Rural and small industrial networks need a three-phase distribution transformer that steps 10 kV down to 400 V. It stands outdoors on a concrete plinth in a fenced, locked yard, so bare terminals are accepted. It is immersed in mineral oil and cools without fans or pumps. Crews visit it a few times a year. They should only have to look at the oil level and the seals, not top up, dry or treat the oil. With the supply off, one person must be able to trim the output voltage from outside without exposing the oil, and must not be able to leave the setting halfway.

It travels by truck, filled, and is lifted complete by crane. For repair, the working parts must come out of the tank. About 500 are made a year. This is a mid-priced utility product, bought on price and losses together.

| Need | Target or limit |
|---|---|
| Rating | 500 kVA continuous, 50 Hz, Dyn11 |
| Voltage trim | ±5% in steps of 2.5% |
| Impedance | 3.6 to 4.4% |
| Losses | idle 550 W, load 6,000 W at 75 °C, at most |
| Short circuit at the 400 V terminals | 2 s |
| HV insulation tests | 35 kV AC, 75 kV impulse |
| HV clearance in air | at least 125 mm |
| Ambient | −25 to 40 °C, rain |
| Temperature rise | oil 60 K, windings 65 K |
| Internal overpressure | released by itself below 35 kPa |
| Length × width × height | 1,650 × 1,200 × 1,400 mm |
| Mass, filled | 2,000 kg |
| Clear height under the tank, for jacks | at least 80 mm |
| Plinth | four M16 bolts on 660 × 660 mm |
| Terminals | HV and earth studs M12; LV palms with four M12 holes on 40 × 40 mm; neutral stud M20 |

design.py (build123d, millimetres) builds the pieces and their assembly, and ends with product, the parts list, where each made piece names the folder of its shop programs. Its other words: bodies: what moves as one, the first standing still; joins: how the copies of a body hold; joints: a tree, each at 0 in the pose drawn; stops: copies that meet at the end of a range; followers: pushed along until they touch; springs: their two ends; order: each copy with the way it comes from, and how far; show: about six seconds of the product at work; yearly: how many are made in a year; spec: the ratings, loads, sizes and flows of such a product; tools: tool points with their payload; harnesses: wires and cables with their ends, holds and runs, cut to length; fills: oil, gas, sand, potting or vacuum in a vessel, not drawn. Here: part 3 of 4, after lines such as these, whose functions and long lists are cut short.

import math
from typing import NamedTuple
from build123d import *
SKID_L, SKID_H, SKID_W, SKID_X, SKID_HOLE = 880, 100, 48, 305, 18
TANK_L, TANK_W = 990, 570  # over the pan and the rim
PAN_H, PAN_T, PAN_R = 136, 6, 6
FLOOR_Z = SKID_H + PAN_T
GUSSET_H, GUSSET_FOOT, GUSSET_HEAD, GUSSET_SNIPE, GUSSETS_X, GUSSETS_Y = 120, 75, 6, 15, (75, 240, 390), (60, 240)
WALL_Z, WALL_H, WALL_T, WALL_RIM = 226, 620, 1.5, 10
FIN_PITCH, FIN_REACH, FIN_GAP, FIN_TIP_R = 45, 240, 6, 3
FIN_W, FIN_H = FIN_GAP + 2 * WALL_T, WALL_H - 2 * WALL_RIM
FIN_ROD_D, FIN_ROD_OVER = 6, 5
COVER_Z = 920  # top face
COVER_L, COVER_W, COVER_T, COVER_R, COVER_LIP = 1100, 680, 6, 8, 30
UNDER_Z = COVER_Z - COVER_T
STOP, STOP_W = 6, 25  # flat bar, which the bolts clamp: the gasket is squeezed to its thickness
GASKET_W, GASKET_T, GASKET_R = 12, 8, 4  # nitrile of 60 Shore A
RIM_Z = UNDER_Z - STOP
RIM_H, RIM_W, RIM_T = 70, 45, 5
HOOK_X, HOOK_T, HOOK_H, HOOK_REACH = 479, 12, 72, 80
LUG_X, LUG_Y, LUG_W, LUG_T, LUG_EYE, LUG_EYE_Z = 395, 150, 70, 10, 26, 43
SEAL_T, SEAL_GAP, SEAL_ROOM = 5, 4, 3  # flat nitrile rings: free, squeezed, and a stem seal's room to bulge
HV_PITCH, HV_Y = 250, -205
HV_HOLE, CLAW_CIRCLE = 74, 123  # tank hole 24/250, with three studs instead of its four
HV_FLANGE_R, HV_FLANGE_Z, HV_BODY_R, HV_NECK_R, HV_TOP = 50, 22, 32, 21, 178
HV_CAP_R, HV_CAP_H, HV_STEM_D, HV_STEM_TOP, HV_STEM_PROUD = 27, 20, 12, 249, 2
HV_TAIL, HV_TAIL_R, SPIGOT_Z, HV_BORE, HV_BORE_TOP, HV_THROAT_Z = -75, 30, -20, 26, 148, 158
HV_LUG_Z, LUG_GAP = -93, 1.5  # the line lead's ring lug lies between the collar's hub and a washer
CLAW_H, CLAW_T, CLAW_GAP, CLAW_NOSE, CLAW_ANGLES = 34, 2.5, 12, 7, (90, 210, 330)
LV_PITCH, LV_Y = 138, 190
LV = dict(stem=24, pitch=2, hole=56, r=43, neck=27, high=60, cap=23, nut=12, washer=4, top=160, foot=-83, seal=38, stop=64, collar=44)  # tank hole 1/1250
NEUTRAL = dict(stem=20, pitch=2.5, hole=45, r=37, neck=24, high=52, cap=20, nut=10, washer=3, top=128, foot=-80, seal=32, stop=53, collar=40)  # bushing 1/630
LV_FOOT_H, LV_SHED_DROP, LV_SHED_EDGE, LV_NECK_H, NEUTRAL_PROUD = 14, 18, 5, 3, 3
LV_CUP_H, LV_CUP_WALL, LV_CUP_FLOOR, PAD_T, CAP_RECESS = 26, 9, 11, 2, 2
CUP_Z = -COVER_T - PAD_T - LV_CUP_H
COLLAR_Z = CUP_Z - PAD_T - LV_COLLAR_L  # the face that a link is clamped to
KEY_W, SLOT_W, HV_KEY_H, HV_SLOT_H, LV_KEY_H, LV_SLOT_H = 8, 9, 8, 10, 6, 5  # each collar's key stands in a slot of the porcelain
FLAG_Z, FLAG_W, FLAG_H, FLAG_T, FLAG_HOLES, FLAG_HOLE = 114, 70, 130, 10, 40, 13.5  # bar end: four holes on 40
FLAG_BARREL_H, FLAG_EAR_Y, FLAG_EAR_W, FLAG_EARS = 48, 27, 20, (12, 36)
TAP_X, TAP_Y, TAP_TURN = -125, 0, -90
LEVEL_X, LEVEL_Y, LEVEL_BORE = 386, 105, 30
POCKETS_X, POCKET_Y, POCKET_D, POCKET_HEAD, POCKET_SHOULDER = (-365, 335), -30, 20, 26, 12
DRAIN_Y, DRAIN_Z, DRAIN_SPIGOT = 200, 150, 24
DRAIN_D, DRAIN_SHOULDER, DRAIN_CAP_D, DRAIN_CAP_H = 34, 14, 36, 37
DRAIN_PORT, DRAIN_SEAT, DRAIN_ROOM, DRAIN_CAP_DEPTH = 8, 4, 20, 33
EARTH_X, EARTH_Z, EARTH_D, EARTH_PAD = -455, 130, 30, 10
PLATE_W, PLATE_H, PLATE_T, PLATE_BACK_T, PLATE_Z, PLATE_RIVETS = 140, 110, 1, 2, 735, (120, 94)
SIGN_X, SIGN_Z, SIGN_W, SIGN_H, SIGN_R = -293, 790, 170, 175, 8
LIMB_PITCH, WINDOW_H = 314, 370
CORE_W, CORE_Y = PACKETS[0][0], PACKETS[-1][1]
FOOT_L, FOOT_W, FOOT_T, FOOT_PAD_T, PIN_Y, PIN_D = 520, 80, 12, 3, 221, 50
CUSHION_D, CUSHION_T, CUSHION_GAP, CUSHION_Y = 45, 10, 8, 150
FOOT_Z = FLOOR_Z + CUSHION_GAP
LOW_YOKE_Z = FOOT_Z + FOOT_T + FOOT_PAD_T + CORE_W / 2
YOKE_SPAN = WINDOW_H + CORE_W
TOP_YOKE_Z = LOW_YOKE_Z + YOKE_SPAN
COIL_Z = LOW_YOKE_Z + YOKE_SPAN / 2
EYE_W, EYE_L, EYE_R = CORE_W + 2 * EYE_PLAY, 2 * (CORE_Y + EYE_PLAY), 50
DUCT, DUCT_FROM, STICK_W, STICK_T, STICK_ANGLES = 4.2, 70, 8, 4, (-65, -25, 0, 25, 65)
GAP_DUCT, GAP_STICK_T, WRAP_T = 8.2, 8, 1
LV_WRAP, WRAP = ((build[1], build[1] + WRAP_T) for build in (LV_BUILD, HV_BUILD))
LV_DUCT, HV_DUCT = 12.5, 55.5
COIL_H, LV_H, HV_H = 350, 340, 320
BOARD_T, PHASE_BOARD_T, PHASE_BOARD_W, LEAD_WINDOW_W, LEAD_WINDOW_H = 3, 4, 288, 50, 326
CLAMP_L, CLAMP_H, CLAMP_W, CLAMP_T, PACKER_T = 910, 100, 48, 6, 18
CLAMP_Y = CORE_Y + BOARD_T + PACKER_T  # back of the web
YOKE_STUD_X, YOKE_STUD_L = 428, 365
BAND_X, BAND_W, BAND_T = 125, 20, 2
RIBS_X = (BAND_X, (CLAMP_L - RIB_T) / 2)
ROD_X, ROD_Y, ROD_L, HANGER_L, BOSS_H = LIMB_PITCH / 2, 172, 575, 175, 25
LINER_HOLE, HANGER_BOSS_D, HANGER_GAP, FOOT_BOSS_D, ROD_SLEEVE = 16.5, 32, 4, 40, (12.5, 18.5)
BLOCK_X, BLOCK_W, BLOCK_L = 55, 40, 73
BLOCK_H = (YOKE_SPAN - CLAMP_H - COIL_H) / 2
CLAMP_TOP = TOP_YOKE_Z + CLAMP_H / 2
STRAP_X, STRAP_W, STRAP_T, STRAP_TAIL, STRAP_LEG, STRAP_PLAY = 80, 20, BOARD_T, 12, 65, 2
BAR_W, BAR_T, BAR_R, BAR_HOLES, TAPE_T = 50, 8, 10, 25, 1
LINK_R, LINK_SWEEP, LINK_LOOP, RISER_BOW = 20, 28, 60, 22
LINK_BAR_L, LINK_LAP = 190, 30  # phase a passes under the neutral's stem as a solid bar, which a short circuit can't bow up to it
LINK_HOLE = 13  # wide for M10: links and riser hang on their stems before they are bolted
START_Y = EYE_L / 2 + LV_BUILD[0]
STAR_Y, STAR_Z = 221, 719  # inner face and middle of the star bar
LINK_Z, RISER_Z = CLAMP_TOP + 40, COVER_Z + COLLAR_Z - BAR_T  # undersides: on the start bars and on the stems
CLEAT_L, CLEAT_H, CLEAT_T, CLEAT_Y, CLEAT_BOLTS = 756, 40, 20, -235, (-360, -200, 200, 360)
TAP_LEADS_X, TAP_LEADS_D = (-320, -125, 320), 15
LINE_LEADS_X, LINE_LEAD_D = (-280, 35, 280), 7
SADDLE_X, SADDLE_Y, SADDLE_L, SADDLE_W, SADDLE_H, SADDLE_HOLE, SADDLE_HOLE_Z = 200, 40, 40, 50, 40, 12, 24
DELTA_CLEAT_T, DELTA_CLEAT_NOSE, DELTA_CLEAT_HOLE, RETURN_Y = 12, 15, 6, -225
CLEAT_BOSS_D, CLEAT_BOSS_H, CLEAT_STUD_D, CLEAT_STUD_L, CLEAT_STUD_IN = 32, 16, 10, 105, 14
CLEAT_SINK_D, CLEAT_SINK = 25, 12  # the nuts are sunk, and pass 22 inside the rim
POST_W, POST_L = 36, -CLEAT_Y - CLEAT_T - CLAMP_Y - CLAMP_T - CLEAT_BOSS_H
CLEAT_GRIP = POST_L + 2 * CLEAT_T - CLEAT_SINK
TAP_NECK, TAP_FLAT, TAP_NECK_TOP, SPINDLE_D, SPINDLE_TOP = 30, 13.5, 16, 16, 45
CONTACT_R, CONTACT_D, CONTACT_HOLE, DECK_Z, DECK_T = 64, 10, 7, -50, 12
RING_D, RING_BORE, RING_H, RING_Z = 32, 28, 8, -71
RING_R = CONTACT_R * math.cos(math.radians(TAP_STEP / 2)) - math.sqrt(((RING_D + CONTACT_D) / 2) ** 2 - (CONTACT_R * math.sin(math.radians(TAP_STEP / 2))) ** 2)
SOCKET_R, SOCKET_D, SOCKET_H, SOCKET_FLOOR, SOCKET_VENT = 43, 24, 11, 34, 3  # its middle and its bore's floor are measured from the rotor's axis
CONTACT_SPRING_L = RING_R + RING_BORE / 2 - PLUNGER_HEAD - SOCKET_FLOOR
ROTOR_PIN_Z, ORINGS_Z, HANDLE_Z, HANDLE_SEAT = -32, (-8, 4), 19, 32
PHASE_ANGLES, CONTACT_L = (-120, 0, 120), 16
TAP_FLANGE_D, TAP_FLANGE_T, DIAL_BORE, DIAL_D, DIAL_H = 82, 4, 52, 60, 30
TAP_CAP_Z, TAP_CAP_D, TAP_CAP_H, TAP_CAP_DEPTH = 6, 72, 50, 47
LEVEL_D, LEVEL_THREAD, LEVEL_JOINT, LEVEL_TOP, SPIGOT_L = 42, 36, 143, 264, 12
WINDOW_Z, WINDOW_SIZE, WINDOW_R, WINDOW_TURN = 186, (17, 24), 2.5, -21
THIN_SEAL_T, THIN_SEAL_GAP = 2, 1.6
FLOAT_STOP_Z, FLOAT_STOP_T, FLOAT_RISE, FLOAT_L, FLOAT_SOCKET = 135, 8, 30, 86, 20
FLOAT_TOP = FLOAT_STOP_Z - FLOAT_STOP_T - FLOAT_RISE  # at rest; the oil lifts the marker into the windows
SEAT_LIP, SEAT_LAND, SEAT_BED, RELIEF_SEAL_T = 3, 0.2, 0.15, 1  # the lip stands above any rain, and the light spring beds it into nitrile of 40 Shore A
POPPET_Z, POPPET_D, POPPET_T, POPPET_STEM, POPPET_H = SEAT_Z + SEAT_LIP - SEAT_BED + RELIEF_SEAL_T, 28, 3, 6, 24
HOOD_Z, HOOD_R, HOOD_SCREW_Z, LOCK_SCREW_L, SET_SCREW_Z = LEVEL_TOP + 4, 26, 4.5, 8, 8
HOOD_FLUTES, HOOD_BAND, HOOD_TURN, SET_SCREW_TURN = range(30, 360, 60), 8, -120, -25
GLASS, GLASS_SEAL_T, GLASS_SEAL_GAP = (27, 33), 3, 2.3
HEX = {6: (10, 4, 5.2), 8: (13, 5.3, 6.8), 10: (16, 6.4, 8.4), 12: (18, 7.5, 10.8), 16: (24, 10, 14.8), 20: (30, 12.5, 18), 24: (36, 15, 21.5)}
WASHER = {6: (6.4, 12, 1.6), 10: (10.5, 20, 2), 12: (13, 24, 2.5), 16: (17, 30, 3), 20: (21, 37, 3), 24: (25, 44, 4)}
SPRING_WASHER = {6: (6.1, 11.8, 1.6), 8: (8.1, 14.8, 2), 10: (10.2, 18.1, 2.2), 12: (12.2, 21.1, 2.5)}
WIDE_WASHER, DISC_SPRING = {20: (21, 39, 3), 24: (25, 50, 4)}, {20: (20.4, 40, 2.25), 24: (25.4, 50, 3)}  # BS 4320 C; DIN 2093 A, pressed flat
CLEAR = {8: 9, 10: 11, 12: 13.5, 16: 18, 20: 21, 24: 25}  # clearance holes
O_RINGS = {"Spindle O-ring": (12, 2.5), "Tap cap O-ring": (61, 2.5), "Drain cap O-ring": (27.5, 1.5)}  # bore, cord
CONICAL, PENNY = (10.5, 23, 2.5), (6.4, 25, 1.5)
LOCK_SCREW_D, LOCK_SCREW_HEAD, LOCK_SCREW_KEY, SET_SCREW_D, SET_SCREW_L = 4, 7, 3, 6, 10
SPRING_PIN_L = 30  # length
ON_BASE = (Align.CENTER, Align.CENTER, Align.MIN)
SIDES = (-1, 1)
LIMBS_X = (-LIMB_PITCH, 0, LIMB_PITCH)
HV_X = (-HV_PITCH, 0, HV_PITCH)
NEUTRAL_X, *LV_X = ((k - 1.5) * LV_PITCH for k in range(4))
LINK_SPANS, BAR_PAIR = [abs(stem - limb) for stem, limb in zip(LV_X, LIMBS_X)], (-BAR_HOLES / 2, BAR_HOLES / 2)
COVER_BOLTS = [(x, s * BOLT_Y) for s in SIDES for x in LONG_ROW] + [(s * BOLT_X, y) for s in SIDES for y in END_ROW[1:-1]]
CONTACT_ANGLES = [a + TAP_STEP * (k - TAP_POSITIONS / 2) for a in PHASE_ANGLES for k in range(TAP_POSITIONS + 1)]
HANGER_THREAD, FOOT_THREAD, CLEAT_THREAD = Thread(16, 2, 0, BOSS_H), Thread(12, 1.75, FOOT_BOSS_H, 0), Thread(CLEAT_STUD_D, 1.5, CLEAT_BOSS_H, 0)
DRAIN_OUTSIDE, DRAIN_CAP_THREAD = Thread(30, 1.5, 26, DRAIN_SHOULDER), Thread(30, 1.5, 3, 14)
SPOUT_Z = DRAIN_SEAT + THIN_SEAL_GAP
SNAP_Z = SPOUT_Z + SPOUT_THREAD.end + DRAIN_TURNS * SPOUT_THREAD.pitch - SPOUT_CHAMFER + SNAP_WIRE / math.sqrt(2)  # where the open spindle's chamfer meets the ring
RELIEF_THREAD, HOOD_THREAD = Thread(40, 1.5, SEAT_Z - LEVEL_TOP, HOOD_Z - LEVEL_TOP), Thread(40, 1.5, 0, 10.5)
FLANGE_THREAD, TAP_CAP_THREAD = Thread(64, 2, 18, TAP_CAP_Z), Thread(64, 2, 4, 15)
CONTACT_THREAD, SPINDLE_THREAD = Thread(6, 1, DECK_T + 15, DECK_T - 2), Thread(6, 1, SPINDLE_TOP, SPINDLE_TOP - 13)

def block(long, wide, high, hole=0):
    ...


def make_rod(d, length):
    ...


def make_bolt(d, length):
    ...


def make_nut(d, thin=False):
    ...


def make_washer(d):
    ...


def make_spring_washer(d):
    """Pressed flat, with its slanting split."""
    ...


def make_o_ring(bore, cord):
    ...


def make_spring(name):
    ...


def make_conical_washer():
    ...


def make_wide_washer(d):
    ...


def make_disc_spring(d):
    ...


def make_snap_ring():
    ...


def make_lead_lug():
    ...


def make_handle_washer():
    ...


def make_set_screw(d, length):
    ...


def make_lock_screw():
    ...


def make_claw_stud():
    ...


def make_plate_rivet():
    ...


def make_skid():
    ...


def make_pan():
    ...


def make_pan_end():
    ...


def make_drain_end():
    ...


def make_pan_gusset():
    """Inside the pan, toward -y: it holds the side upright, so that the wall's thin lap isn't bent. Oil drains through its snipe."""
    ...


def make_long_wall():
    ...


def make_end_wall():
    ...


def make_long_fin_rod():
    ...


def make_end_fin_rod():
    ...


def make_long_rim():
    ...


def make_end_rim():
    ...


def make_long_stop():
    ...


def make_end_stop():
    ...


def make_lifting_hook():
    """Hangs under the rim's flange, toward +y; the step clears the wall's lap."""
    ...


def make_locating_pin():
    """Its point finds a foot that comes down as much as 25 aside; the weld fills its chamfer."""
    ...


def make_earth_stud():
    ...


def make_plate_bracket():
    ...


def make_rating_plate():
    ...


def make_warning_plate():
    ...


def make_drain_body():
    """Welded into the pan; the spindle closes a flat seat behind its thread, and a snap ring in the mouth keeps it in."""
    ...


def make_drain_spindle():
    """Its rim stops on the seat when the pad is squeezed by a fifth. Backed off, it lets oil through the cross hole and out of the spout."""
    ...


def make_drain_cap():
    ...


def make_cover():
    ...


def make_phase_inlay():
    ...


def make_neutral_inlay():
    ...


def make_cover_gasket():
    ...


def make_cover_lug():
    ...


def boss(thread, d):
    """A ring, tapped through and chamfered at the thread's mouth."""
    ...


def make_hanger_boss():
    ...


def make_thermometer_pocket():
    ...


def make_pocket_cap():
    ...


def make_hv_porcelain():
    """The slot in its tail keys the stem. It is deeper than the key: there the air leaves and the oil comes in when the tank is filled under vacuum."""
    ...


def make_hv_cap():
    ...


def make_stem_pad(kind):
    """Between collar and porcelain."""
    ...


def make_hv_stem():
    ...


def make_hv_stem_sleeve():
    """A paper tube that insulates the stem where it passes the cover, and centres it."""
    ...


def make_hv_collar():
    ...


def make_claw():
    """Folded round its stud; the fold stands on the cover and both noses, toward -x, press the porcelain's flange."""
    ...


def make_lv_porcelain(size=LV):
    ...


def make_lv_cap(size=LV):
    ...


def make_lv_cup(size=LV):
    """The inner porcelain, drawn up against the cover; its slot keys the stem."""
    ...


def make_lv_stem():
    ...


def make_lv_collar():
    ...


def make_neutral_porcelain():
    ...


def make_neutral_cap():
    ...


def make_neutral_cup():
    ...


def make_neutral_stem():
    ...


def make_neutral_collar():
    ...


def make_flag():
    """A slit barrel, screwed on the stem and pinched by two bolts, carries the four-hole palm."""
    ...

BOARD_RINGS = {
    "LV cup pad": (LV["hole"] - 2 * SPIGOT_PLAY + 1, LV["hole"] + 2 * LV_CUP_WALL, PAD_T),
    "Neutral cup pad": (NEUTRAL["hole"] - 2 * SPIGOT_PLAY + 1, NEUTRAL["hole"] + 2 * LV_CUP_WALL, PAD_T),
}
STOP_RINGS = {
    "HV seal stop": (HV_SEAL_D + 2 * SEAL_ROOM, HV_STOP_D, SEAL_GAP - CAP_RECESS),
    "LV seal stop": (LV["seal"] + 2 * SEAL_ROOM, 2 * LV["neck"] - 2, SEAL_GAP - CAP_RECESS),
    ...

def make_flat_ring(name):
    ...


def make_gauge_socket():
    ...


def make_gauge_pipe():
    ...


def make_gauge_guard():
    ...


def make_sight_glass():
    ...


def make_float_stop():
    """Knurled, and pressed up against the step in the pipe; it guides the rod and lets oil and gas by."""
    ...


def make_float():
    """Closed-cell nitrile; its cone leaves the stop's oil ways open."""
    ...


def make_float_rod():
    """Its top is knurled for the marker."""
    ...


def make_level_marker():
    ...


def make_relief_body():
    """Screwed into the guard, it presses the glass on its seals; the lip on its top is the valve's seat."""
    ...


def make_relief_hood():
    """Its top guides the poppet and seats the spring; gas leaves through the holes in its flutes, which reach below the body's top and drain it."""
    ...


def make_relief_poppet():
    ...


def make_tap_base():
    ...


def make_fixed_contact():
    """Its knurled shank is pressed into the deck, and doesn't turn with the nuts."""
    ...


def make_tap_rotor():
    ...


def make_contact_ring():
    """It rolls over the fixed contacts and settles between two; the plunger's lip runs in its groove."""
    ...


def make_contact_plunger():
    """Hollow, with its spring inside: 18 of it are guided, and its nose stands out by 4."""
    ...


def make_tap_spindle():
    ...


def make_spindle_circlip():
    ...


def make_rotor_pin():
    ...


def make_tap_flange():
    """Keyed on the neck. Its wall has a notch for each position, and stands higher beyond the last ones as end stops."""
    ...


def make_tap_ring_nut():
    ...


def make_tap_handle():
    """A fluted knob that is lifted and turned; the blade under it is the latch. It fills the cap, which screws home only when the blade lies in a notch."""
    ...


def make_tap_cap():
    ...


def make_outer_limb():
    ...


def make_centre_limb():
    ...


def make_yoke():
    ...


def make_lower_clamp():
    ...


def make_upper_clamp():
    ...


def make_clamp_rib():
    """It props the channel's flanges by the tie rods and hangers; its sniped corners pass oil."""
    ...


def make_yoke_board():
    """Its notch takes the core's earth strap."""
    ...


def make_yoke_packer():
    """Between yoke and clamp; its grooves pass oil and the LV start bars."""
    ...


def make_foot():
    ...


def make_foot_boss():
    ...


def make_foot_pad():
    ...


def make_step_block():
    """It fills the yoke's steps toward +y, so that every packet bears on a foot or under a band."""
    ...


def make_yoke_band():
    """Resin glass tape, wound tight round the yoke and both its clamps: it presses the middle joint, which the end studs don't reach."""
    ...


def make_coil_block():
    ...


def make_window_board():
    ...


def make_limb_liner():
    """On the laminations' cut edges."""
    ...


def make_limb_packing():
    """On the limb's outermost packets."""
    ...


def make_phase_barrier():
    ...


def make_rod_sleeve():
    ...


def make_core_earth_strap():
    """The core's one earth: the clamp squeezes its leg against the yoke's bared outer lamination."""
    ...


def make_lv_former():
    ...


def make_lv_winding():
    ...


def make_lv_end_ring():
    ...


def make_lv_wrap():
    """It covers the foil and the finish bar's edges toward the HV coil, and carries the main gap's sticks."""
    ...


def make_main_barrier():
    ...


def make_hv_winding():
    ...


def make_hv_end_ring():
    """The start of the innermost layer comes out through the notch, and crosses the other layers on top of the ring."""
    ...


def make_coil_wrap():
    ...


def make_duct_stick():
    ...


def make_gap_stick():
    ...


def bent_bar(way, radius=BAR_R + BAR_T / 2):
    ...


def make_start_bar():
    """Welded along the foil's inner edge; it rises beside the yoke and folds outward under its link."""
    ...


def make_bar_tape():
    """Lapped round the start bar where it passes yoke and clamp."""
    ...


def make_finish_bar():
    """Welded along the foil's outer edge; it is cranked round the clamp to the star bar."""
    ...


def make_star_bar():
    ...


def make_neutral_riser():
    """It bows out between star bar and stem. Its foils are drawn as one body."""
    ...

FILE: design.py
def link_way(phase):
    """A link's middle line (y, z): it rises to its stem in an S or, where that is too near, in a loop beyond it. The first one starts on the link bar."""
    span, high = LINK_SPANS[phase], RISER_Z - LINK_Z + BAR_T / 2
    start, low = (-BAR_W / 2, BAR_T / 2) if phase else (LINK_BAR_L - BAR_W / 2 - LINK_LAP, 1.5 * BAR_T)
    knee = span - (LINK_SPANS[2] - LINK_SWEEP) / 2
    if span < LINK_SPANS[2]:
        return [(start, low), (span + LINK_LOOP, low), (span + LINK_LOOP, high), (span - BAR_W / 2, high)]
    return [(start, low), (knee - LINK_SWEEP, low), (knee, high), (span + BAR_W / 2, high)]


def phase_link(phase):
    """From the start bar's two bolts, at the origin, or from the link bar's end, along y to the bushing's stem. Its foils are drawn as one body."""
    with BuildPart() as link:
        add(bent_bar(link_way(phase), LINK_R))
        if phase:
            with GridLocations(0, BAR_HOLES, 1, 2):
                Hole(LINK_HOLE / 2)
        with Locations((0, LINK_SPANS[phase], RISER_Z - LINK_Z)):
            Cylinder(CLEAR[LV["stem"]] / 2, BAR_T, align=ON_BASE, mode=Mode.SUBTRACT)
    return link.part


def make_link_bar():
    """From the first start bar's two bolts, at the origin, along y past the neutral's stem."""
    with BuildPart() as bar:
        with Locations((0, -BAR_W / 2)):
            Box(BAR_W, LINK_BAR_L, BAR_T, align=(Align.CENTER, Align.MIN, Align.MIN))
        with GridLocations(0, BAR_HOLES, 1, 2):
            Hole(LINK_HOLE / 2)
    return bar.part


def make_link_a():
    return phase_link(0)


def make_link_b():
    return phase_link(1)


def make_link_c():
    return phase_link(2)


def make_cleat_rail():
    """One half of the cleat; the other is the same, turned over about x."""
    with BuildPart() as rail:
        Box(CLEAT_L, CLEAT_T, CLEAT_H, align=(Align.CENTER, Align.MIN, Align.CENTER))
        for d, places in ((TAP_LEADS_D, TAP_LEADS_X), (LINE_LEAD_D, LINE_LEADS_X)):
            with Locations([(x, 0) for x in places]):
                Hole(d / 2)
        with Locations([Pos(x, CLEAT_T) * Rot(X=-90) for x in CLEAT_BOLTS]):
            CounterBoreHole(CLEAR[10] / 2, CLEAT_SINK_D / 2, CLEAT_SINK)
    return rail.part


def make_lead_saddle():
    """On the upper yoke; the longest tap leads are taped to it through the hole."""
    with BuildPart() as saddle:
        Box(SADDLE_L, SADDLE_W, SADDLE_H, align=ON_BASE)
        with Locations(Pos(Z=SADDLE_HOLE_Z) * Rot(X=90)):
            Hole(SADDLE_HOLE / 2)
    return saddle.part


def make_delta_cleat():
    """Glued beside a coil block and clamped with it; its nose holds a delta link clear of the coils."""
    with BuildPart() as cleat:
        with BuildSketch(Plane.YZ):
            with Locations((-DELTA_CLEAT_NOSE, 0)):
                Rectangle(DELTA_CLEAT_NOSE - RETURN_Y - CORE_Y - BOARD_T, BLOCK_H, align=(Align.MIN, Align.CENTER))
            Circle(DELTA_CLEAT_HOLE / 2, mode=Mode.SUBTRACT)
        extrude(amount=DELTA_CLEAT_T / 2, both=True)
    return cleat.part


def make_cleat_boss():
    return boss(CLEAT_THREAD, CLEAT_BOSS_D)


def make_cleat_post():
    return block(POST_W, CLEAT_H, POST_L, CLEAR[10])


# ---------------------------------------------------------------- places


def at(places, z=0):
    """The same places, moved along their own axes."""
    return [place * Pos(Z=z) for place in places]


def under(places, z=0):
    """The same places, z further down their axes and turned over."""
    return [place * Pos(Z=-z) * Rot(X=180) for place in places]


def copies(places, piece):
    return [place * piece for place in places]


W6, W10, W12, W16 = (WASHER[d][2] for d in (6, 10, 12, 16))
S6, S8, S10, S12 = (thick for _, _, thick in SPRING_WASHER.values())
TAP_LUG_Z = W6 + CONTACT_THREAD.d / 2  # on a washer and a thin nut
NUT12, NUT16 = (WASHER[d][2] + HEX[d][2] for d in (12, 16))  # a nut on its washer
SQUEEZE, GLASS_SQUEEZE, THIN_SQUEEZE = (SEAL_T - SEAL_GAP) / 2, (GLASS_SEAL_T - GLASS_SEAL_GAP) / 2, THIN_SEAL_T - THIN_SEAL_GAP
HALVES = (Rot(Z=180), Rot(Z=0))  # front or left, then rear or right

LONG_SIDES = [turn * Pos(Y=TANK_W / 2) for turn in HALVES]
END_SIDES = [turn * Rot(Z=-90) * Pos(Y=TANK_L / 2) for turn in HALVES]
GUSSETS = [side * Pos(s * x, -PAN_T, FLOOR_Z) for sides, row in ((LONG_SIDES, GUSSETS_X), (END_SIDES, GUSSETS_Y)) for side in sides for x in row for s in SIDES]
FIN_RODS = [Pos(0, FIN_REACH + FIN_ROD_D / 2, WALL_Z + WALL_H / 2 + s * (FIN_H - FIN_ROD_D) / 2) for s in SIDES]
DRAIN = [Pos(-TANK_L / 2, DRAIN_Y, DRAIN_Z) * Rot(Y=-90)]
EARTH = [Pos(EARTH_X, TANK_W / 2, EARTH_Z) * Rot(X=-90)]
ON_REAR_FINS = Pos(Y=TANK_W / 2 + FIN_REACH) * Rot(Z=180) * Rot(X=90)
PLATE = Pos(Z=PLATE_Z) * ON_REAR_FINS

BOLTS = [Pos(x, y, COVER_Z) for x, y in COVER_BOLTS]
BOLT_GRIP = COVER_T + STOP + RIM_T
HANGERS = [Pos(s * LUG_X, t * ROD_Y, CLAMP_TOP) for t in SIDES for s in SIDES]
HV_AT = [Pos(x, HV_Y, COVER_Z) for x in HV_X]
CLAWS = [place * Rot(Z=a) * Pos(CLAW_CIRCLE / 2) for place in HV_AT for a in CLAW_ANGLES]
LEAD_LUGS = [place * Pos(Z=HV_LUG_Z - LUG_GAP) * Rot(Z=math.degrees(math.atan2(CLEAT_Y - HV_Y, x - place.position.X))) for place, x in zip(HV_AT, LINE_LEADS_X)]
HV_CAP_Z = HV_TOP + SEAL_GAP - CAP_RECESS
HV_TERMINAL_Z = HV_CAP_Z + HV_CAP_H + W12 + HV_STEM_D  # the line's lug goes between two washers, above the two thin nuts that lock the seal
LV_AT = [Pos(x, LV_Y, COVER_Z) for x in LV_X]
NEUTRAL_AT = [Pos(NEUTRAL_X, LV_Y, COVER_Z)]
LV_JOINTS, NEUTRAL_JOINT = (under(places, BAR_T - COLLAR_Z) for places in (LV_AT, NEUTRAL_AT))
LV_CAP_Z, NEUTRAL_CAP_Z = (size["high"] + SEAL_GAP - CAP_RECESS for size in (LV, NEUTRAL))
POCKETS = [Pos(x, POCKET_Y, COVER_Z) for x in POCKETS_X]
LEVEL = [Pos(LEVEL_X, LEVEL_Y, COVER_Z) * Rot(Z=WINDOW_TURN)]
SOCKET = LEVEL[0] * Rot(Z=SET_SCREW_TURN)
HOOD = LEVEL[0] * Pos(Z=HOOD_Z) * Rot(Z=HOOD_TURN)
TAP = [Pos(TAP_X, TAP_Y, COVER_Z) * Rot(Z=TAP_TURN)]
CONTACTS = [TAP[0] * Rot(Z=a) * Pos(CONTACT_R, 0, DECK_Z) for a in CONTACT_ANGLES]
BRIDGES = [TAP[0] * Rot(Z=a) * Pos(Z=RING_Z) for a in PHASE_ANGLES]
PLUNGERS = [place * Pos(SOCKET_FLOOR) * Rot(Y=90) for place in BRIDGES]

FEET = [Pos(s * LIMB_PITCH, 0, FOOT_Z) for s in SIDES]
FOOT_BOLTS = [Pos(s * LIMB_PITCH, t * ROD_Y, LOW_YOKE_Z - CLAMP_H / 2 + CLAMP_T) for s in SIDES for t in SIDES]
YOKES = [Pos(Z=LOW_YOKE_Z), Pos(Z=TOP_YOKE_Z) * Rot(X=180)]
STEP_BLOCKS = [place * turn for place in at(FEET, FOOT_T + FOOT_PAD_T) + [face * Pos(s * BAND_X) for face in under(YOKES, -CORE_W / 2) for s in SIDES] for turn in HALVES]
YOKE_SIDES = [Pos(Z=z) * turn for z in (LOW_YOKE_Z, TOP_YOKE_Z) for turn in HALVES]
YOKE_NUTS = [side * Pos(s * YOKE_STUD_X, CLAMP_Y + CLAMP_T) * Rot(X=-90) for side in YOKE_SIDES for s in SIDES]
RODS = [Pos(s * ROD_X, t * ROD_Y, CLAMP_TOP) for t in SIDES for s in SIDES]
ROD_GRIP = YOKE_SPAN + CLAMP_T
STRAP, STRAP_TOP = [Pos(STRAP_X, -ROD_Y, CLAMP_TOP)], HEX[8][2] + STRAP_T
COILS = [Pos(x, 0, COIL_Z) for x in LIMBS_X]
BLOCKS = [coil * Pos(s * BLOCK_X, t * (CORE_Y + BOARD_T + BLOCK_L / 2), z) for z in (-COIL_H / 2 - BLOCK_H, COIL_H / 2) for coil in COILS for t in SIDES for s in SIDES]
LINK_BOLTS = [Pos(x + s * BAR_HOLES / 2, LV_Y, LINK_Z + BAR_T) * Rot(Z=90) for x in LIMBS_X for s in SIDES]
STAR_BOLTS = [Pos(x + s * BAR_HOLES / 2, STAR_Y + BAR_T * (2 if x == NEUTRAL_X else 1), STAR_Z) * Rot(X=-90) * Rot(Z=90) for x in (*LIMBS_X, NEUTRAL_X) for s in SIDES]
BAR_BOLTS = LINK_BOLTS + STAR_BOLTS
CLEAT = Pos(0, CLEAT_Y, TOP_YOKE_Z)
SADDLE = Pos(SADDLE_X, SADDLE_Y, TOP_YOKE_Z + CORE_W / 2)
DELTA_CLEATS = [Pos(x - BLOCK_X - (BLOCK_W + DELTA_CLEAT_T) / 2, RETURN_Y, COIL_Z + s * (COIL_H + BLOCK_H) / 2) for s in SIDES for x in LIMBS_X]
POSTS = [Pos(x, -CLAMP_Y - CLAMP_T - CLEAT_BOSS_H, TOP_YOKE_Z) * Rot(X=90) for x in CLEAT_BOLTS]


def sticks(out, bars, thick=STICK_T, sides=False):
    """Where the sticks of one duct stand in a coil: five round each end, and in the main gap two on each side."""
    x, y, reach = EYE_W / 2 - EYE_R, EYE_L / 2 - EYE_R, EYE_R + out + thick / 2
    spots = [(math.copysign(x, a) if a else 0, -y if t < 0 else y + (1 if a else bars) * BAR_T, t * (90 - a)) for t in SIDES for a in STICK_ANGLES]
    spots += [(s * x, t * y / 2, 90 - s * 90) for s in SIDES for t in SIDES if sides]
    return [Pos(u, v, -COIL_H / 2) * Rot(Z=a) * Pos(reach) for u, v, a in spots]


LV_STICKS, GAP_STICKS, HV_STICKS = sticks(LV_DUCT, 1), sticks(LV_WRAP[1], 2, GAP_STICK_T, sides=True), sticks(HV_DUCT, 2)

if __name__ == "__main__":
    claw = make_claw()
    assembly = Compound(children=[
        Pos(Z=SKID_H) * make_pan(),  # Pan-1
        Pos(TANK_L / 2 - PAN_T, 0, SKID_H) * make_pan_end(),  # Pan end-1
        Pos(-TANK_L / 2, 0, SKID_H) * make_drain_end(),  # Drain end-1
        *copies(GUSSETS, make_pan_gusset()),  # Pan gusset
        *copies([turn * Pos(SKID_X, 0, SKID_H / 2) for turn in HALVES], make_skid()),  # Skid
        *copies(at(LONG_SIDES, WALL_Z), make_long_wall()),  # Long wall
        *copies(at(END_SIDES, WALL_Z), make_end_wall()),  # End wall
        *copies([side * rod for side in LONG_SIDES for rod in FIN_RODS], make_long_fin_rod()),  # Long fin rod
        *copies([side * rod for side in END_SIDES for rod in FIN_RODS], make_end_fin_rod()),  # End fin rod
        *copies(at(LONG_SIDES, RIM_Z), make_long_rim()),  # Long rim
        *copies(at(END_SIDES, RIM_Z), make_end_rim()),  # End rim
        *copies(at(LONG_SIDES, RIM_Z), make_long_stop()),  # Long stop
        *copies(at(END_SIDES, RIM_Z), make_end_stop()),  # End stop
        *copies([side * Pos(s * HOOK_X, 0, RIM_Z - RIM_T) for side in LONG_SIDES for s in SIDES], make_lifting_hook()),  # Lifting hook
        *copies([foot * Pos(0, s * PIN_Y, -CUSHION_GAP) for foot in FEET for s in SIDES], make_locating_pin()),  # Locating pin
        *copies(EARTH, make_earth_stud()),  # Earth stud
        *copies(at(EARTH, EARTH_PAD) + at(EARTH, EARTH_PAD + W12), make_washer(12)),  # Earth washer
        *copies(at(EARTH, EARTH_PAD + 2 * W12), make_spring_washer(12)),  # Earth spring washer
        *copies(at(EARTH, EARTH_PAD + 2 * W12 + S12), make_nut(12)),  # Earth nut
        PLATE * make_plate_bracket(),  # Plate bracket-1
        PLATE * Pos(Z=PLATE_BACK_T) * make_rating_plate(),  # Rating plate-1
        *copies([PLATE * spot * Pos(Z=PLATE_BACK_T + PLATE_T) for spot in GridLocations(*PLATE_RIVETS, 2, 2)], make_plate_rivet()),  # Plate rivet
        Pos(SIGN_X, 0, SIGN_Z) * ON_REAR_FINS * make_warning_plate(),  # Warning plate-1

        *copies(DRAIN, make_drain_body()),  # Drain body
        *copies(at(DRAIN, DRAIN_SEAT - THIN_SQUEEZE), make_flat_ring("Drain pad")),  # Drain pad
        *copies(at(DRAIN, SPOUT_Z), make_drain_spindle()),  # Drain spindle
        *copies(at(DRAIN, SNAP_Z), make_snap_ring()),  # Drain snap ring
        *copies(at(DRAIN, DRAIN_SHOULDER), make_drain_cap()),  # Drain cap
        *copies(at(DRAIN, DRAIN_SHOULDER + DRAIN_OUTSIDE.pitch), make_o_ring(*O_RINGS["Drain cap O-ring"])),  # Drain cap O-ring

        Pos(Z=COVER_Z) * make_cover(),  # Cover-1
        *copies([Pos(x + LV_PITCH / 2, LV_Y, UNDER_Z) for x in LV_X[:-1]], make_phase_inlay()),  # Phase inlay
        Pos(NEUTRAL_X + LV_PITCH / 2, LV_Y, UNDER_Z) * make_neutral_inlay(),  # Neutral inlay-1
        Pos(Z=RIM_Z - (GASKET_T - STOP) / 2) * make_cover_gasket(),  # Cover gasket-1
        *copies(at(GridLocations(2 * LUG_X, 2 * LUG_Y, 2, 2), COVER_Z), make_cover_lug()),  # Cover lug
        *copies(at(BOLTS, W10), make_bolt(10, 35)),  # Cover bolt
        *copies(BOLTS + under(BOLTS, BOLT_GRIP), make_washer(10)),  # Cover washer
        *copies(under(BOLTS, BOLT_GRIP + W10), make_spring_washer(10)),  # Cover spring washer
        *copies(under(BOLTS, BOLT_GRIP + W10 + S10), make_nut(10)),  # Cover nut
        *copies(at(HANGERS, UNDER_Z - BOSS_H - CLAMP_TOP), make_hanger_boss()),  # Hanger boss
        *copies(at(HANGERS, UNDER_Z - HANGER_GAP - CLAMP_TOP), make_rod(16, HANGER_L)),  # Hanger
        *copies(HANGERS + under(HANGERS, CLAMP_T), make_washer(16)),  # Hanger washer
        *copies(at(HANGERS, W16) + under(HANGERS, CLAMP_T + W16), make_nut(16)),  # Hanger nut
        *copies(under(HANGERS, CLAMP_T + NUT16), make_nut(16, thin=True)),  # Hanger lock nut
        *copies(POCKETS, make_thermometer_pocket()),  # Thermometer pocket
        *copies(at(POCKETS, POCKET_SHOULDER), make_pocket_cap()),  # Pocket cap

        *copies(HV_AT, make_hv_porcelain()),  # HV porcelain
        *copies(at(HV_AT, -SQUEEZE), make_flat_ring("HV gasket")),  # HV gasket
        *copies(HV_AT, make_hv_stem()),  # HV stem
        *copies(at(HV_AT, HV_TAIL - PAD_T), make_hv_collar()),  # HV collar
        *copies(at(HV_AT, HV_TAIL - PAD_T), make_stem_pad("HV")),  # HV stem pad
        *copies(at(HV_AT, HV_TAIL - PAD_T + HV_KEY_H), make_hv_stem_sleeve()),  # HV stem sleeve
        *copies(at(HV_AT, HV_TOP - SQUEEZE), make_flat_ring("HV stem seal")),  # HV stem seal
        *copies(at(HV_AT, HV_TOP), make_flat_ring("HV seal stop")),  # HV seal stop
        *copies(at(HV_AT, HV_CAP_Z), make_hv_cap()),  # HV cap
        *copies(at(HV_AT, HV_CAP_Z + HV_CAP_H), make_washer(12)),  # HV washer
        *copies(at(HV_AT, HV_CAP_Z + HV_CAP_H + W12), make_nut(12, thin=True)),  # HV nut
        *copies(under(HV_AT, -HV_TERMINAL_Z), make_nut(12, thin=True)),  # HV lock nut
        *copies(at(HV_AT, HV_TERMINAL_Z) + at(HV_AT, HV_TERMINAL_Z + W12), make_washer(12)),  # HV terminal washer
        *copies(at(HV_AT, HV_TERMINAL_Z + 2 * W12), make_spring_washer(12)),  # HV terminal spring washer
        *copies(under(HV_AT, HV_STEM_PROUD - HV_STEM_TOP), make_nut(12)),  # HV terminal nut
        *copies(LEAD_LUGS, make_lead_lug()),  # HV lead lug
        *copies(under(HV_AT, LUG_GAP - HV_LUG_Z), make_washer(12)),  # HV lug washer
        *copies(under(HV_AT, LUG_GAP - HV_LUG_Z + W12), make_spring_washer(12)),  # HV lead washer
        *copies(under(HV_AT, LUG_GAP - HV_LUG_Z + W12 + S12), make_nut(12)),  # HV lead nut
        *copies(CLAWS, make_claw_stud()),  # Claw stud
        *copies(CLAWS[:3], claw),  # Claw A
        *copies(CLAWS[3:6], claw),  # Claw B
        *copies(CLAWS[6:], claw),  # Claw C
        *copies(at(CLAWS, CLAW_H), make_washer(10)),  # Claw washer
        *copies(at(CLAWS, CLAW_H + W10), make_spring_washer(10)),  # Claw spring washer
        *copies(at(CLAWS, CLAW_H + W10 + S10), make_nut(10)),  # Claw nut

        *copies(LV_AT, make_lv_porcelain()),  # LV porcelain
        *copies(at(LV_AT, -SQUEEZE), make_flat_ring("LV gasket")),  # LV gasket
        *copies(LV_AT, make_flat_ring("LV gasket stop")),  # LV gasket stop
        *copies(at(LV_AT, -COVER_T - PAD_T), make_flat_ring("LV cup pad")),  # LV cup pad
        *copies(at(LV_AT, CUP_Z), make_lv_cup()),  # LV cup
        *copies(at(LV_AT, CUP_Z - PAD_T), make_stem_pad("LV")),  # LV stem pad
        *copies(LV_AT, make_lv_stem()),  # LV stem
        *copies(at(LV_AT, CUP_Z - PAD_T), make_lv_collar()),  # LV collar
        *copies(at(LV_AT, LV["high"] - SQUEEZE), make_flat_ring("LV stem seal")),  # LV stem seal
        *copies(at(LV_AT, LV["high"]), make_flat_ring("LV seal stop")),  # LV seal stop
        *copies(at(LV_AT, LV_CAP_Z), make_lv_cap()),  # LV cap
        *copies(at(LV_AT, LV_CAP_Z + LV["cap"]), make_washer(24)),  # LV washer
        *copies(at(LV_AT, LV_CAP_Z + LV["cap"] + LV["washer"]) + at(LV_JOINTS, WIDE_WASHER[24][2] + DISC_SPRING[24][2]), make_nut(24, thin=True)),  # LV nut
        *copies(LV_JOINTS, make_wide_washer(24)),  # LV link washer
        *copies(at(LV_JOINTS, WIDE_WASHER[24][2]), make_disc_spring(24)),  # LV disc spring
        *copies(at(LV_AT, FLAG_Z), make_flag()),  # Flag
        *copies(ears := [place * Pos(-FLAG_EAR_W / 2, FLAG_EAR_Y, FLAG_Z + z) * Rot(Y=-90) for place in LV_AT for z in FLAG_EARS], make_bolt(8, 30)),  # Flag bolt
        *copies(under(ears, FLAG_EAR_W), make_spring_washer(8)),  # Flag spring washer
        *copies(under(ears, FLAG_EAR_W + S8), make_nut(8)),  # Flag nut
        *copies(NEUTRAL_AT, make_neutral_porcelain()),  # Neutral porcelain
        *copies(at(NEUTRAL_AT, -SQUEEZE), make_flat_ring("Neutral gasket")),  # Neutral gasket
        *copies(NEUTRAL_AT, make_flat_ring("Neutral gasket stop")),  # Neutral gasket stop
        *copies(at(NEUTRAL_AT, -COVER_T - PAD_T), make_flat_ring("Neutral cup pad")),  # Neutral cup pad
        *copies(at(NEUTRAL_AT, CUP_Z), make_neutral_cup()),  # Neutral cup
        *copies(at(NEUTRAL_AT, CUP_Z - PAD_T), make_stem_pad("Neutral")),  # Neutral stem pad
        *copies(NEUTRAL_AT, make_neutral_stem()),  # Neutral stem
        *copies(at(NEUTRAL_AT, CUP_Z - PAD_T), make_neutral_collar()),  # Neutral collar
        *copies(at(NEUTRAL_AT, NEUTRAL["high"] - SQUEEZE), make_flat_ring("Neutral stem seal")),  # Neutral stem seal
        *copies(at(NEUTRAL_AT, NEUTRAL["high"]), make_flat_ring("Neutral seal stop")),  # Neutral seal stop
        *copies(at(NEUTRAL_AT, NEUTRAL_CAP_Z), make_neutral_cap()),  # Neutral cap
        *copies(at(NEUTRAL_AT, NEUTRAL_CAP_Z + NEUTRAL["cap"]), make_washer(20)),  # Neutral washer
        *copies(at(NEUTRAL_AT, NEUTRAL_CAP_Z + NEUTRAL["cap"] + NEUTRAL["washer"]) + at(NEUTRAL_JOINT, WIDE_WASHER[20][2] + DISC_SPRING[20][2])
                + at(NEUTRAL_AT, NEUTRAL["top"] - NEUTRAL["nut"] - NEUTRAL_PROUD), make_nut(20, thin=True)),  # Neutral nut
        *copies(NEUTRAL_JOINT, make_wide_washer(20)),  # Neutral link washer
        *copies(at(NEUTRAL_JOINT, WIDE_WASHER[20][2]), make_disc_spring(20)),  # Neutral disc spring

        SOCKET * make_gauge_socket(),  # Gauge socket-1
        SOCKET * Pos(LEVEL_D / 2 + SET_SCREW_L, 0, SET_SCREW_Z) * Rot(Y=90) * make_set_screw(SET_SCREW_D, SET_SCREW_L),  # Gauge set screw-1
        *copies(at(LEVEL, -THIN_SQUEEZE / 2), make_flat_ring("Gauge gasket")),  # Gauge gasket
        *copies(LEVEL, make_gauge_pipe()),  # Gauge pipe
        *copies(at(LEVEL, LEVEL_JOINT), make_gauge_guard()),  # Gauge guard
        *copies(at(LEVEL, LEVEL_JOINT + SPIGOT_L + GLASS_SEAL_GAP), make_sight_glass()),  # Sight glass
        *copies(at(LEVEL, LEVEL_JOINT + SPIGOT_L - GLASS_SQUEEZE) + under(LEVEL, SPIGOT_L - LEVEL_TOP - GLASS_SQUEEZE), make_flat_ring("Glass seal")),  # Glass seal
        *copies(at(LEVEL, FLOAT_STOP_Z - FLOAT_STOP_T), make_float_stop()),  # Float stop
        *copies(at(LEVEL, FLOAT_TOP - FLOAT_L), make_float()),  # Float
        *copies(at(LEVEL, FLOAT_TOP - FLOAT_SOCKET), make_float_rod()),  # Float rod
        *copies(at(LEVEL, FLOAT_STOP_Z), make_level_marker()),  # Level marker
        *copies(at(LEVEL, LEVEL_TOP), make_relief_body()),  # Relief body
        *copies(at(LEVEL, POPPET_Z - RELIEF_SEAL_T), make_flat_ring("Relief seal")),  # Relief seal
        *copies(at(LEVEL, POPPET_Z), make_relief_poppet()),  # Relief poppet
        *copies(at(LEVEL, POPPET_Z + POPPET_T), make_spring("Relief spring")),  # Relief spring
        HOOD * make_relief_hood(),  # Relief hood-1
        HOOD * Pos(RELIEF_THREAD.d / 2 + LOCK_SCREW_L, 0, HOOD_SCREW_Z) * Rot(Y=90) * make_lock_screw(),  # Hood lock screw-1

        *copies(TAP, make_tap_base()),  # Tap base
        *copies(at(CONTACTS, -DECK_T), make_fixed_contact()),  # Fixed contact
        *copies(CONTACTS, make_washer(6)),  # Contact washer
        *copies(at(CONTACTS, W6), make_nut(6, thin=True)),  # Contact nut
        *copies(at(CONTACTS, TAP_LUG_Z + LUG_GAP), make_spring_washer(6)),  # Tap lead washer
        *copies(at(CONTACTS, TAP_LUG_Z + LUG_GAP + S6), make_nut(6)),  # Tap lead nut
        *copies(TAP, make_tap_rotor()),  # Tap rotor
        *copies([place * Pos(RING_R) for place in BRIDGES], make_contact_ring()),  # Contact ring
        *copies(at(PLUNGERS, CONTACT_SPRING_L), make_contact_plunger()),  # Contact plunger
        *copies(PLUNGERS, make_spring("Contact spring")),  # Contact spring
        *copies(TAP, make_tap_spindle()),  # Tap spindle
        TAP[0] * Pos(0, -SPRING_PIN_L / 2, ROTOR_PIN_Z) * Rot(X=90) * make_rotor_pin(),  # Rotor pin-1
        *copies([TAP[0] * Pos(Z=z) for z in ORINGS_Z], make_o_ring(*O_RINGS["Spindle O-ring"])),  # Spindle O-ring
        *copies(at(TAP, TAP_NECK_TOP), make_spindle_circlip()),  # Spindle circlip
        *copies(at(TAP, -COVER_T - SEAL_GAP - SQUEEZE), make_flat_ring("Tap gasket")),  # Tap gasket
        *copies(TAP, make_tap_flange()),  # Tap flange
        *copies(at(TAP, TAP_FLANGE_T), make_tap_ring_nut()),  # Tap ring nut
        *copies(at(TAP, HANDLE_Z), make_tap_handle()),  # Tap handle
        *copies(at(TAP, HANDLE_SEAT), make_spring("Handle spring")),  # Handle spring
        *copies(at(TAP, SPINDLE_TOP), make_handle_washer()),  # Handle washer
        *copies(at(TAP, SPINDLE_TOP + PENNY[2]), make_spring_washer(6)),  # Handle lock washer
        *copies(at(TAP, SPINDLE_TOP + PENNY[2] + S6), make_bolt(6, 12)),  # Handle screw
        *copies(at(TAP, TAP_CAP_Z), make_tap_cap()),  # Tap cap
        *copies(at(TAP, TAP_CAP_Z + FLANGE_THREAD.pitch), make_o_ring(*O_RINGS["Tap cap O-ring"])),  # Tap cap O-ring

        *copies(YOKES, make_yoke()),  # Yoke
        *copies([turn * Pos(LIMB_PITCH, 0, COIL_Z) for turn in HALVES], make_outer_limb()),  # Outer limb
        Pos(Z=COIL_Z) * make_centre_limb(),  # Centre limb-1
        *copies([side * Pos(Y=CORE_Y) for side in YOKE_SIDES], make_yoke_board()),  # Yoke board
        *copies([side * Pos(Y=CORE_Y + BOARD_T) for side in YOKE_SIDES], make_yoke_packer()),  # Yoke packer
        *copies([side * Pos(Y=CLAMP_Y) for side in YOKE_SIDES[:2]], make_lower_clamp()),  # Lower clamp
        *copies([side * Pos(Y=CLAMP_Y) for side in YOKE_SIDES[2:]], make_upper_clamp()),  # Upper clamp
        *copies([side * Pos(s * x, CLAMP_Y + CLAMP_T) for side in YOKE_SIDES for x in RIBS_X for s in SIDES], make_clamp_rib()),  # Clamp rib
        *copies([Pos(s * YOKE_STUD_X, -YOKE_STUD_L / 2, z) * Rot(X=90) for z in (LOW_YOKE_Z, TOP_YOKE_Z) for s in SIDES], make_rod(16, YOKE_STUD_L)),  # Yoke stud
        *copies(YOKE_NUTS, make_washer(16)),  # Yoke washer
        *copies(at(YOKE_NUTS, W16), make_nut(16)),  # Yoke nut
        *copies(at(YOKE_NUTS, NUT16), make_nut(16, thin=True)),  # Yoke lock nut
        *copies(at(RODS, (ROD_L - ROD_GRIP) / 2), make_rod(12, ROD_L)),  # Tie rod
        *copies(at(RODS, -YOKE_SPAN), make_rod_sleeve()),  # Rod sleeve
        *copies(RODS + under(RODS, ROD_GRIP), make_washer(12)),  # Rod washer
        *copies(at(RODS, W12) + under(RODS, ROD_GRIP + W12), make_nut(12)),  # Rod nut
        *copies(at(RODS, NUT12) + under(RODS, ROD_GRIP + NUT12), make_nut(12, thin=True)),  # Rod lock nut
        *copies(FEET, make_foot()),  # Foot
        *copies([foot * Pos(0, s * CUSHION_Y, -CUSHION_T) for foot in FEET for s in SIDES], make_flat_ring("Foot cushion")),  # Foot cushion
        *copies([foot * Pos(0, s * ROD_Y, FOOT_T) for foot in FEET for s in SIDES], make_foot_boss()),  # Foot boss
        *copies(at(FEET, FOOT_T), make_foot_pad()),  # Foot pad
        *copies(FOOT_BOLTS, make_washer(12)),  # Foot washer
        *copies(at(FOOT_BOLTS, W12), make_spring_washer(12)),  # Foot spring washer
        *copies(at(FOOT_BOLTS, W12 + S12), make_bolt(12, 30)),  # Foot bolt
        STRAP[0] * Pos(Z=STRAP_TOP) * Rot(Y=180) * make_core_earth_strap(),  # Core earth strap-1
        *copies(at(STRAP, STRAP_TOP), make_spring_washer(8)),  # Strap washer
        *copies(under(STRAP, CLAMP_T), make_bolt(8, 30)),  # Strap bolt
        *copies(STRAP + at(STRAP, STRAP_TOP + S8), make_nut(8)),  # Strap nut
        *copies(STEP_BLOCKS, make_step_block()),  # Step block
        *copies([yoke * Pos(s * BAND_X) for yoke in YOKES for s in SIDES], make_yoke_band()),  # Yoke band
        *copies(BLOCKS, make_coil_block()),  # Coil block
        *copies([Pos(s * ROD_X, 0, COIL_Z + z) for z in (-WINDOW_H / 2, WINDOW_H / 2 - BOARD_T) for s in SIDES], make_window_board()),  # Window board
        *copies([Pos(s * (EYE_W / 2 + WRAP[1] + PHASE_BOARD_T / 2), 0, COIL_Z - COIL_H / 2) for s in SIDES], make_phase_barrier()),  # Phase barrier
        *copies([coil * turn * Pos(CORE_W / 2, 0, -COIL_H / 2) for coil in COILS for turn in HALVES], make_limb_liner()),  # Limb liner
        *copies([coil * turn * Rot(Z=90) * Pos(CORE_Y, 0, -COIL_H / 2) for coil in COILS for turn in HALVES], make_limb_packing()),  # Limb packing

        *copies(COILS, make_lv_former()),  # LV former
        *copies(COILS, make_lv_winding()),  # LV winding
        *copies([coil * Pos(Z=s * (COIL_H + LV_H) / 4) for coil in COILS for s in SIDES], make_lv_end_ring()),  # LV end ring
        *copies(COILS, make_lv_wrap()),  # LV wrap
        *copies([coil * stick for coil in COILS for stick in GAP_STICKS], make_gap_stick()),  # Gap stick
        *copies(COILS, make_main_barrier()),  # Main barrier
        *copies(COILS, make_hv_winding()),  # HV winding
        *copies([coil * Pos(Z=s * (COIL_H + HV_H) / 4) for coil in COILS for s in SIDES], make_hv_end_ring()),  # HV end ring
        *copies(COILS, make_coil_wrap()),  # Coil wrap
        *copies([coil * stick for coil in COILS for stick in LV_STICKS + HV_STICKS], make_duct_stick()),  # Duct stick
        *copies(COILS, make_start_bar()),  # Start bar
        *copies([coil * Pos(Y=START_Y + BAR_T / 2) for coil in COILS], make_bar_tape()),  # Bar tape
        *copies(COILS, make_finish_bar()),  # Finish bar
        Pos(0, STAR_Y, STAR_Z) * make_star_bar(),  # Star bar-1
        Pos(NEUTRAL_X, 0, STAR_Z) * make_neutral_riser(),  # Neutral riser-1
        Pos(LIMBS_X[0], LV_Y, LINK_Z) * Rot(Z=-90) * make_link_bar(),  # Link bar-1
        Pos(LIMBS_X[0], LV_Y, LINK_Z) * Rot(Z=-90) * make_link_a(),  # Link a-1
        Pos(LIMBS_X[1], LV_Y, LINK_Z) * Rot(Z=-90) * make_link_b(),  # Link b-1
        Pos(LIMBS_X[2], LV_Y, LINK_Z) * Rot(Z=90) * make_link_c(),  # Link c-1
        *copies(at(BAR_BOLTS, W10), make_bolt(10, 35)),  # Bar bolt
        *copies(BAR_BOLTS, make_washer(10)),  # Bar washer
        *copies(under(BAR_BOLTS, 2 * BAR_T), make_conical_washer()),  # Conical washer
        *copies(under(BAR_BOLTS, 2 * BAR_T + CONICAL[2]), make_nut(10)),  # Bar nut
        *copies([CLEAT, CLEAT * Rot(X=180)], make_cleat_rail()),  # Cleat rail
        SADDLE * make_lead_saddle(),  # Lead saddle-1
        *copies(DELTA_CLEATS, make_delta_cleat()),  # Delta cleat
        *copies(at(POSTS, -CLEAT_BOSS_H), make_cleat_boss()),  # Cleat boss
        *copies(POSTS, make_cleat_post()),  # Cleat post
        *copies(at(POSTS, CLEAT_STUD_L - CLEAT_STUD_IN), make_rod(CLEAT_STUD_D, CLEAT_STUD_L)),  # Cleat stud
        *copies(at(POSTS, CLEAT_GRIP), make_washer(10)),  # Cleat washer
        *copies(at(POSTS, CLEAT_GRIP + W10), make_spring_washer(10)),  # Cleat spring washer
        *copies(at(POSTS, CLEAT_GRIP + W10 + S10), make_nut(10)),  # Cleat nut
    ])


# ---------------------------------------------------------------- pieces

PAINT, GLAZE, PRIMER = "#b0b5be paint", "#33222a plastic", "#8a2f24 paint"
PAPER, LAMINATION, WOOD, RUBBER = "#b08a55 plastic", "#55595f plastic", "beech", "black rubber"
S235, NBR, COPPER, BRASS = "mild steel S235", "rubber NBR", "copper ETP", "brass C360"
UP, DOWN, FRONT, REAR, LEFT, RIGHT = (0, 0, 1), (0, 0, -1), (0, -1, 0), (0, 1, 0), (-1, 0, 0), (1, 0, 0)
PHASES = "ABC"


def made(material, finish, *names):
    return {name: {"folder": name.lower().replace(" ", "_"), "material": material, "finish": finish} for name in names}


def bought(standard, *names, **words):
    return {name: {"bought": standard, **words} for name in names}


def spring_washers(material, finish, threads):
    return {name: {"bought": "spring lock washer M{}, DIN 127 B, {} x {} x {}".format(d, *SPRING_WASHER[d]), "material": material, "finish": finish}
            for name, d in threads.items()}


def planned(male, d, pitch, start, end):
    return {"male": male, "d": d, "pitch": pitch, "from": [0, 0, start], "to": [0, 0, end]}


def some(name, first, last):
    return [f"{name}-{k}" for k in range(first, last + 1)]


PLATED = dict(material="brass", finish="nickel")
pieces = {
    **made(S235, PAINT, "Pan", "Pan end", "Drain end", "Pan gusset", "Skid", "Long wall", "End wall", "Long fin rod", "End fin rod", "Long rim", "End rim", "Long stop",
           "End stop", "Lifting hook", "Locating pin", "Plate bracket", "Warning plate", "Drain body", "Drain cap", "Cover", "Cover lug", "Hanger boss",
           "Thermometer pocket", "Gauge socket", "Gauge pipe", "Gauge guard"),
    **made("stainless steel 304", PAINT, "Phase inlay", "Neutral inlay"),
    **made(S235, PRIMER, "Lower clamp", "Upper clamp", "Clamp rib", "Cleat boss", "Foot", "Foot boss"),
    **{f"Claw {phase}": {"folder": "claw", "material": "structural steel S355", "finish": f"{colour} paint"} for phase, colour in zip(PHASES, ("#dba63c", "#12805a", "#b81e3e"))},
    **made("stainless steel 304", "stainless steel", "Earth stud", "Tap spindle", "Relief spring", "Handle spring"),
    **made("spring steel", "spring steel", "Contact spring"),
    **made("aluminium 5052-H32", "aluminium", "Rating plate"),
    **made("aluminium 6061-T6", "aluminium", "Relief body", "Relief hood", "Float stop", "Float rod", "Tap handle"),
    **made("aluminium 6061-T6", "nickel", "Tap cap"),
    **made(BRASS, "brass", "Drain spindle", "Relief poppet", "Tap ring nut", "Contact plunger"),
    **made(BRASS, "nickel", "Tap flange", "HV stem", "HV collar"),
    **made(BRASS, "tin", "LV collar", "Neutral collar"),
    **made(BRASS, "silver", "Fixed contact"),
    **made("brass CC754S", "tin", "Flag"),
    **made(COPPER, "silver", "Contact ring"),
    **made(COPPER, "tin", "LV stem", "Neutral stem", "Core earth strap", "Star bar", "Neutral riser", "Link bar", "Link a", "Link b", "Link c"),
    **made(COPPER, "copper", "Start bar", "Finish bar"),
    **made("copper winding", "copper", "LV winding", "HV winding"),
    **made("grain-oriented electrical steel", LAMINATION, "Yoke", "Outer limb", "Centre limb"),
    **made("porcelain", GLAZE, "HV porcelain", "HV cap", "LV porcelain", "LV cap", "LV cup", "Neutral porcelain", "Neutral cap", "Neutral cup"),
    **made("insulation winding", PAPER, "LV former", "LV end ring", "LV wrap", "Main barrier", "HV end ring", "Rod sleeve", "HV stem sleeve"),
    **made("insulation winding", "#e8e2d8 plastic", "Coil wrap", "Bar tape", "Yoke band"),
    **made("pressboard", PAPER, "Yoke board", "Foot pad", "Window board", "Phase barrier", "Duct stick", "Gap stick", "HV stem pad", "LV stem pad",
           "Neutral stem pad", *BOARD_RINGS),
    **made("laminated pressboard", PAPER, "Limb liner", "Limb packing"),
    **made("G10 laminate", PAPER, *STOP_RINGS),
    **made("densified wood", WOOD, "Yoke packer", "Step block", "Coil block", "Cleat rail", "Cleat post", "Lead saddle", "Delta cleat"),
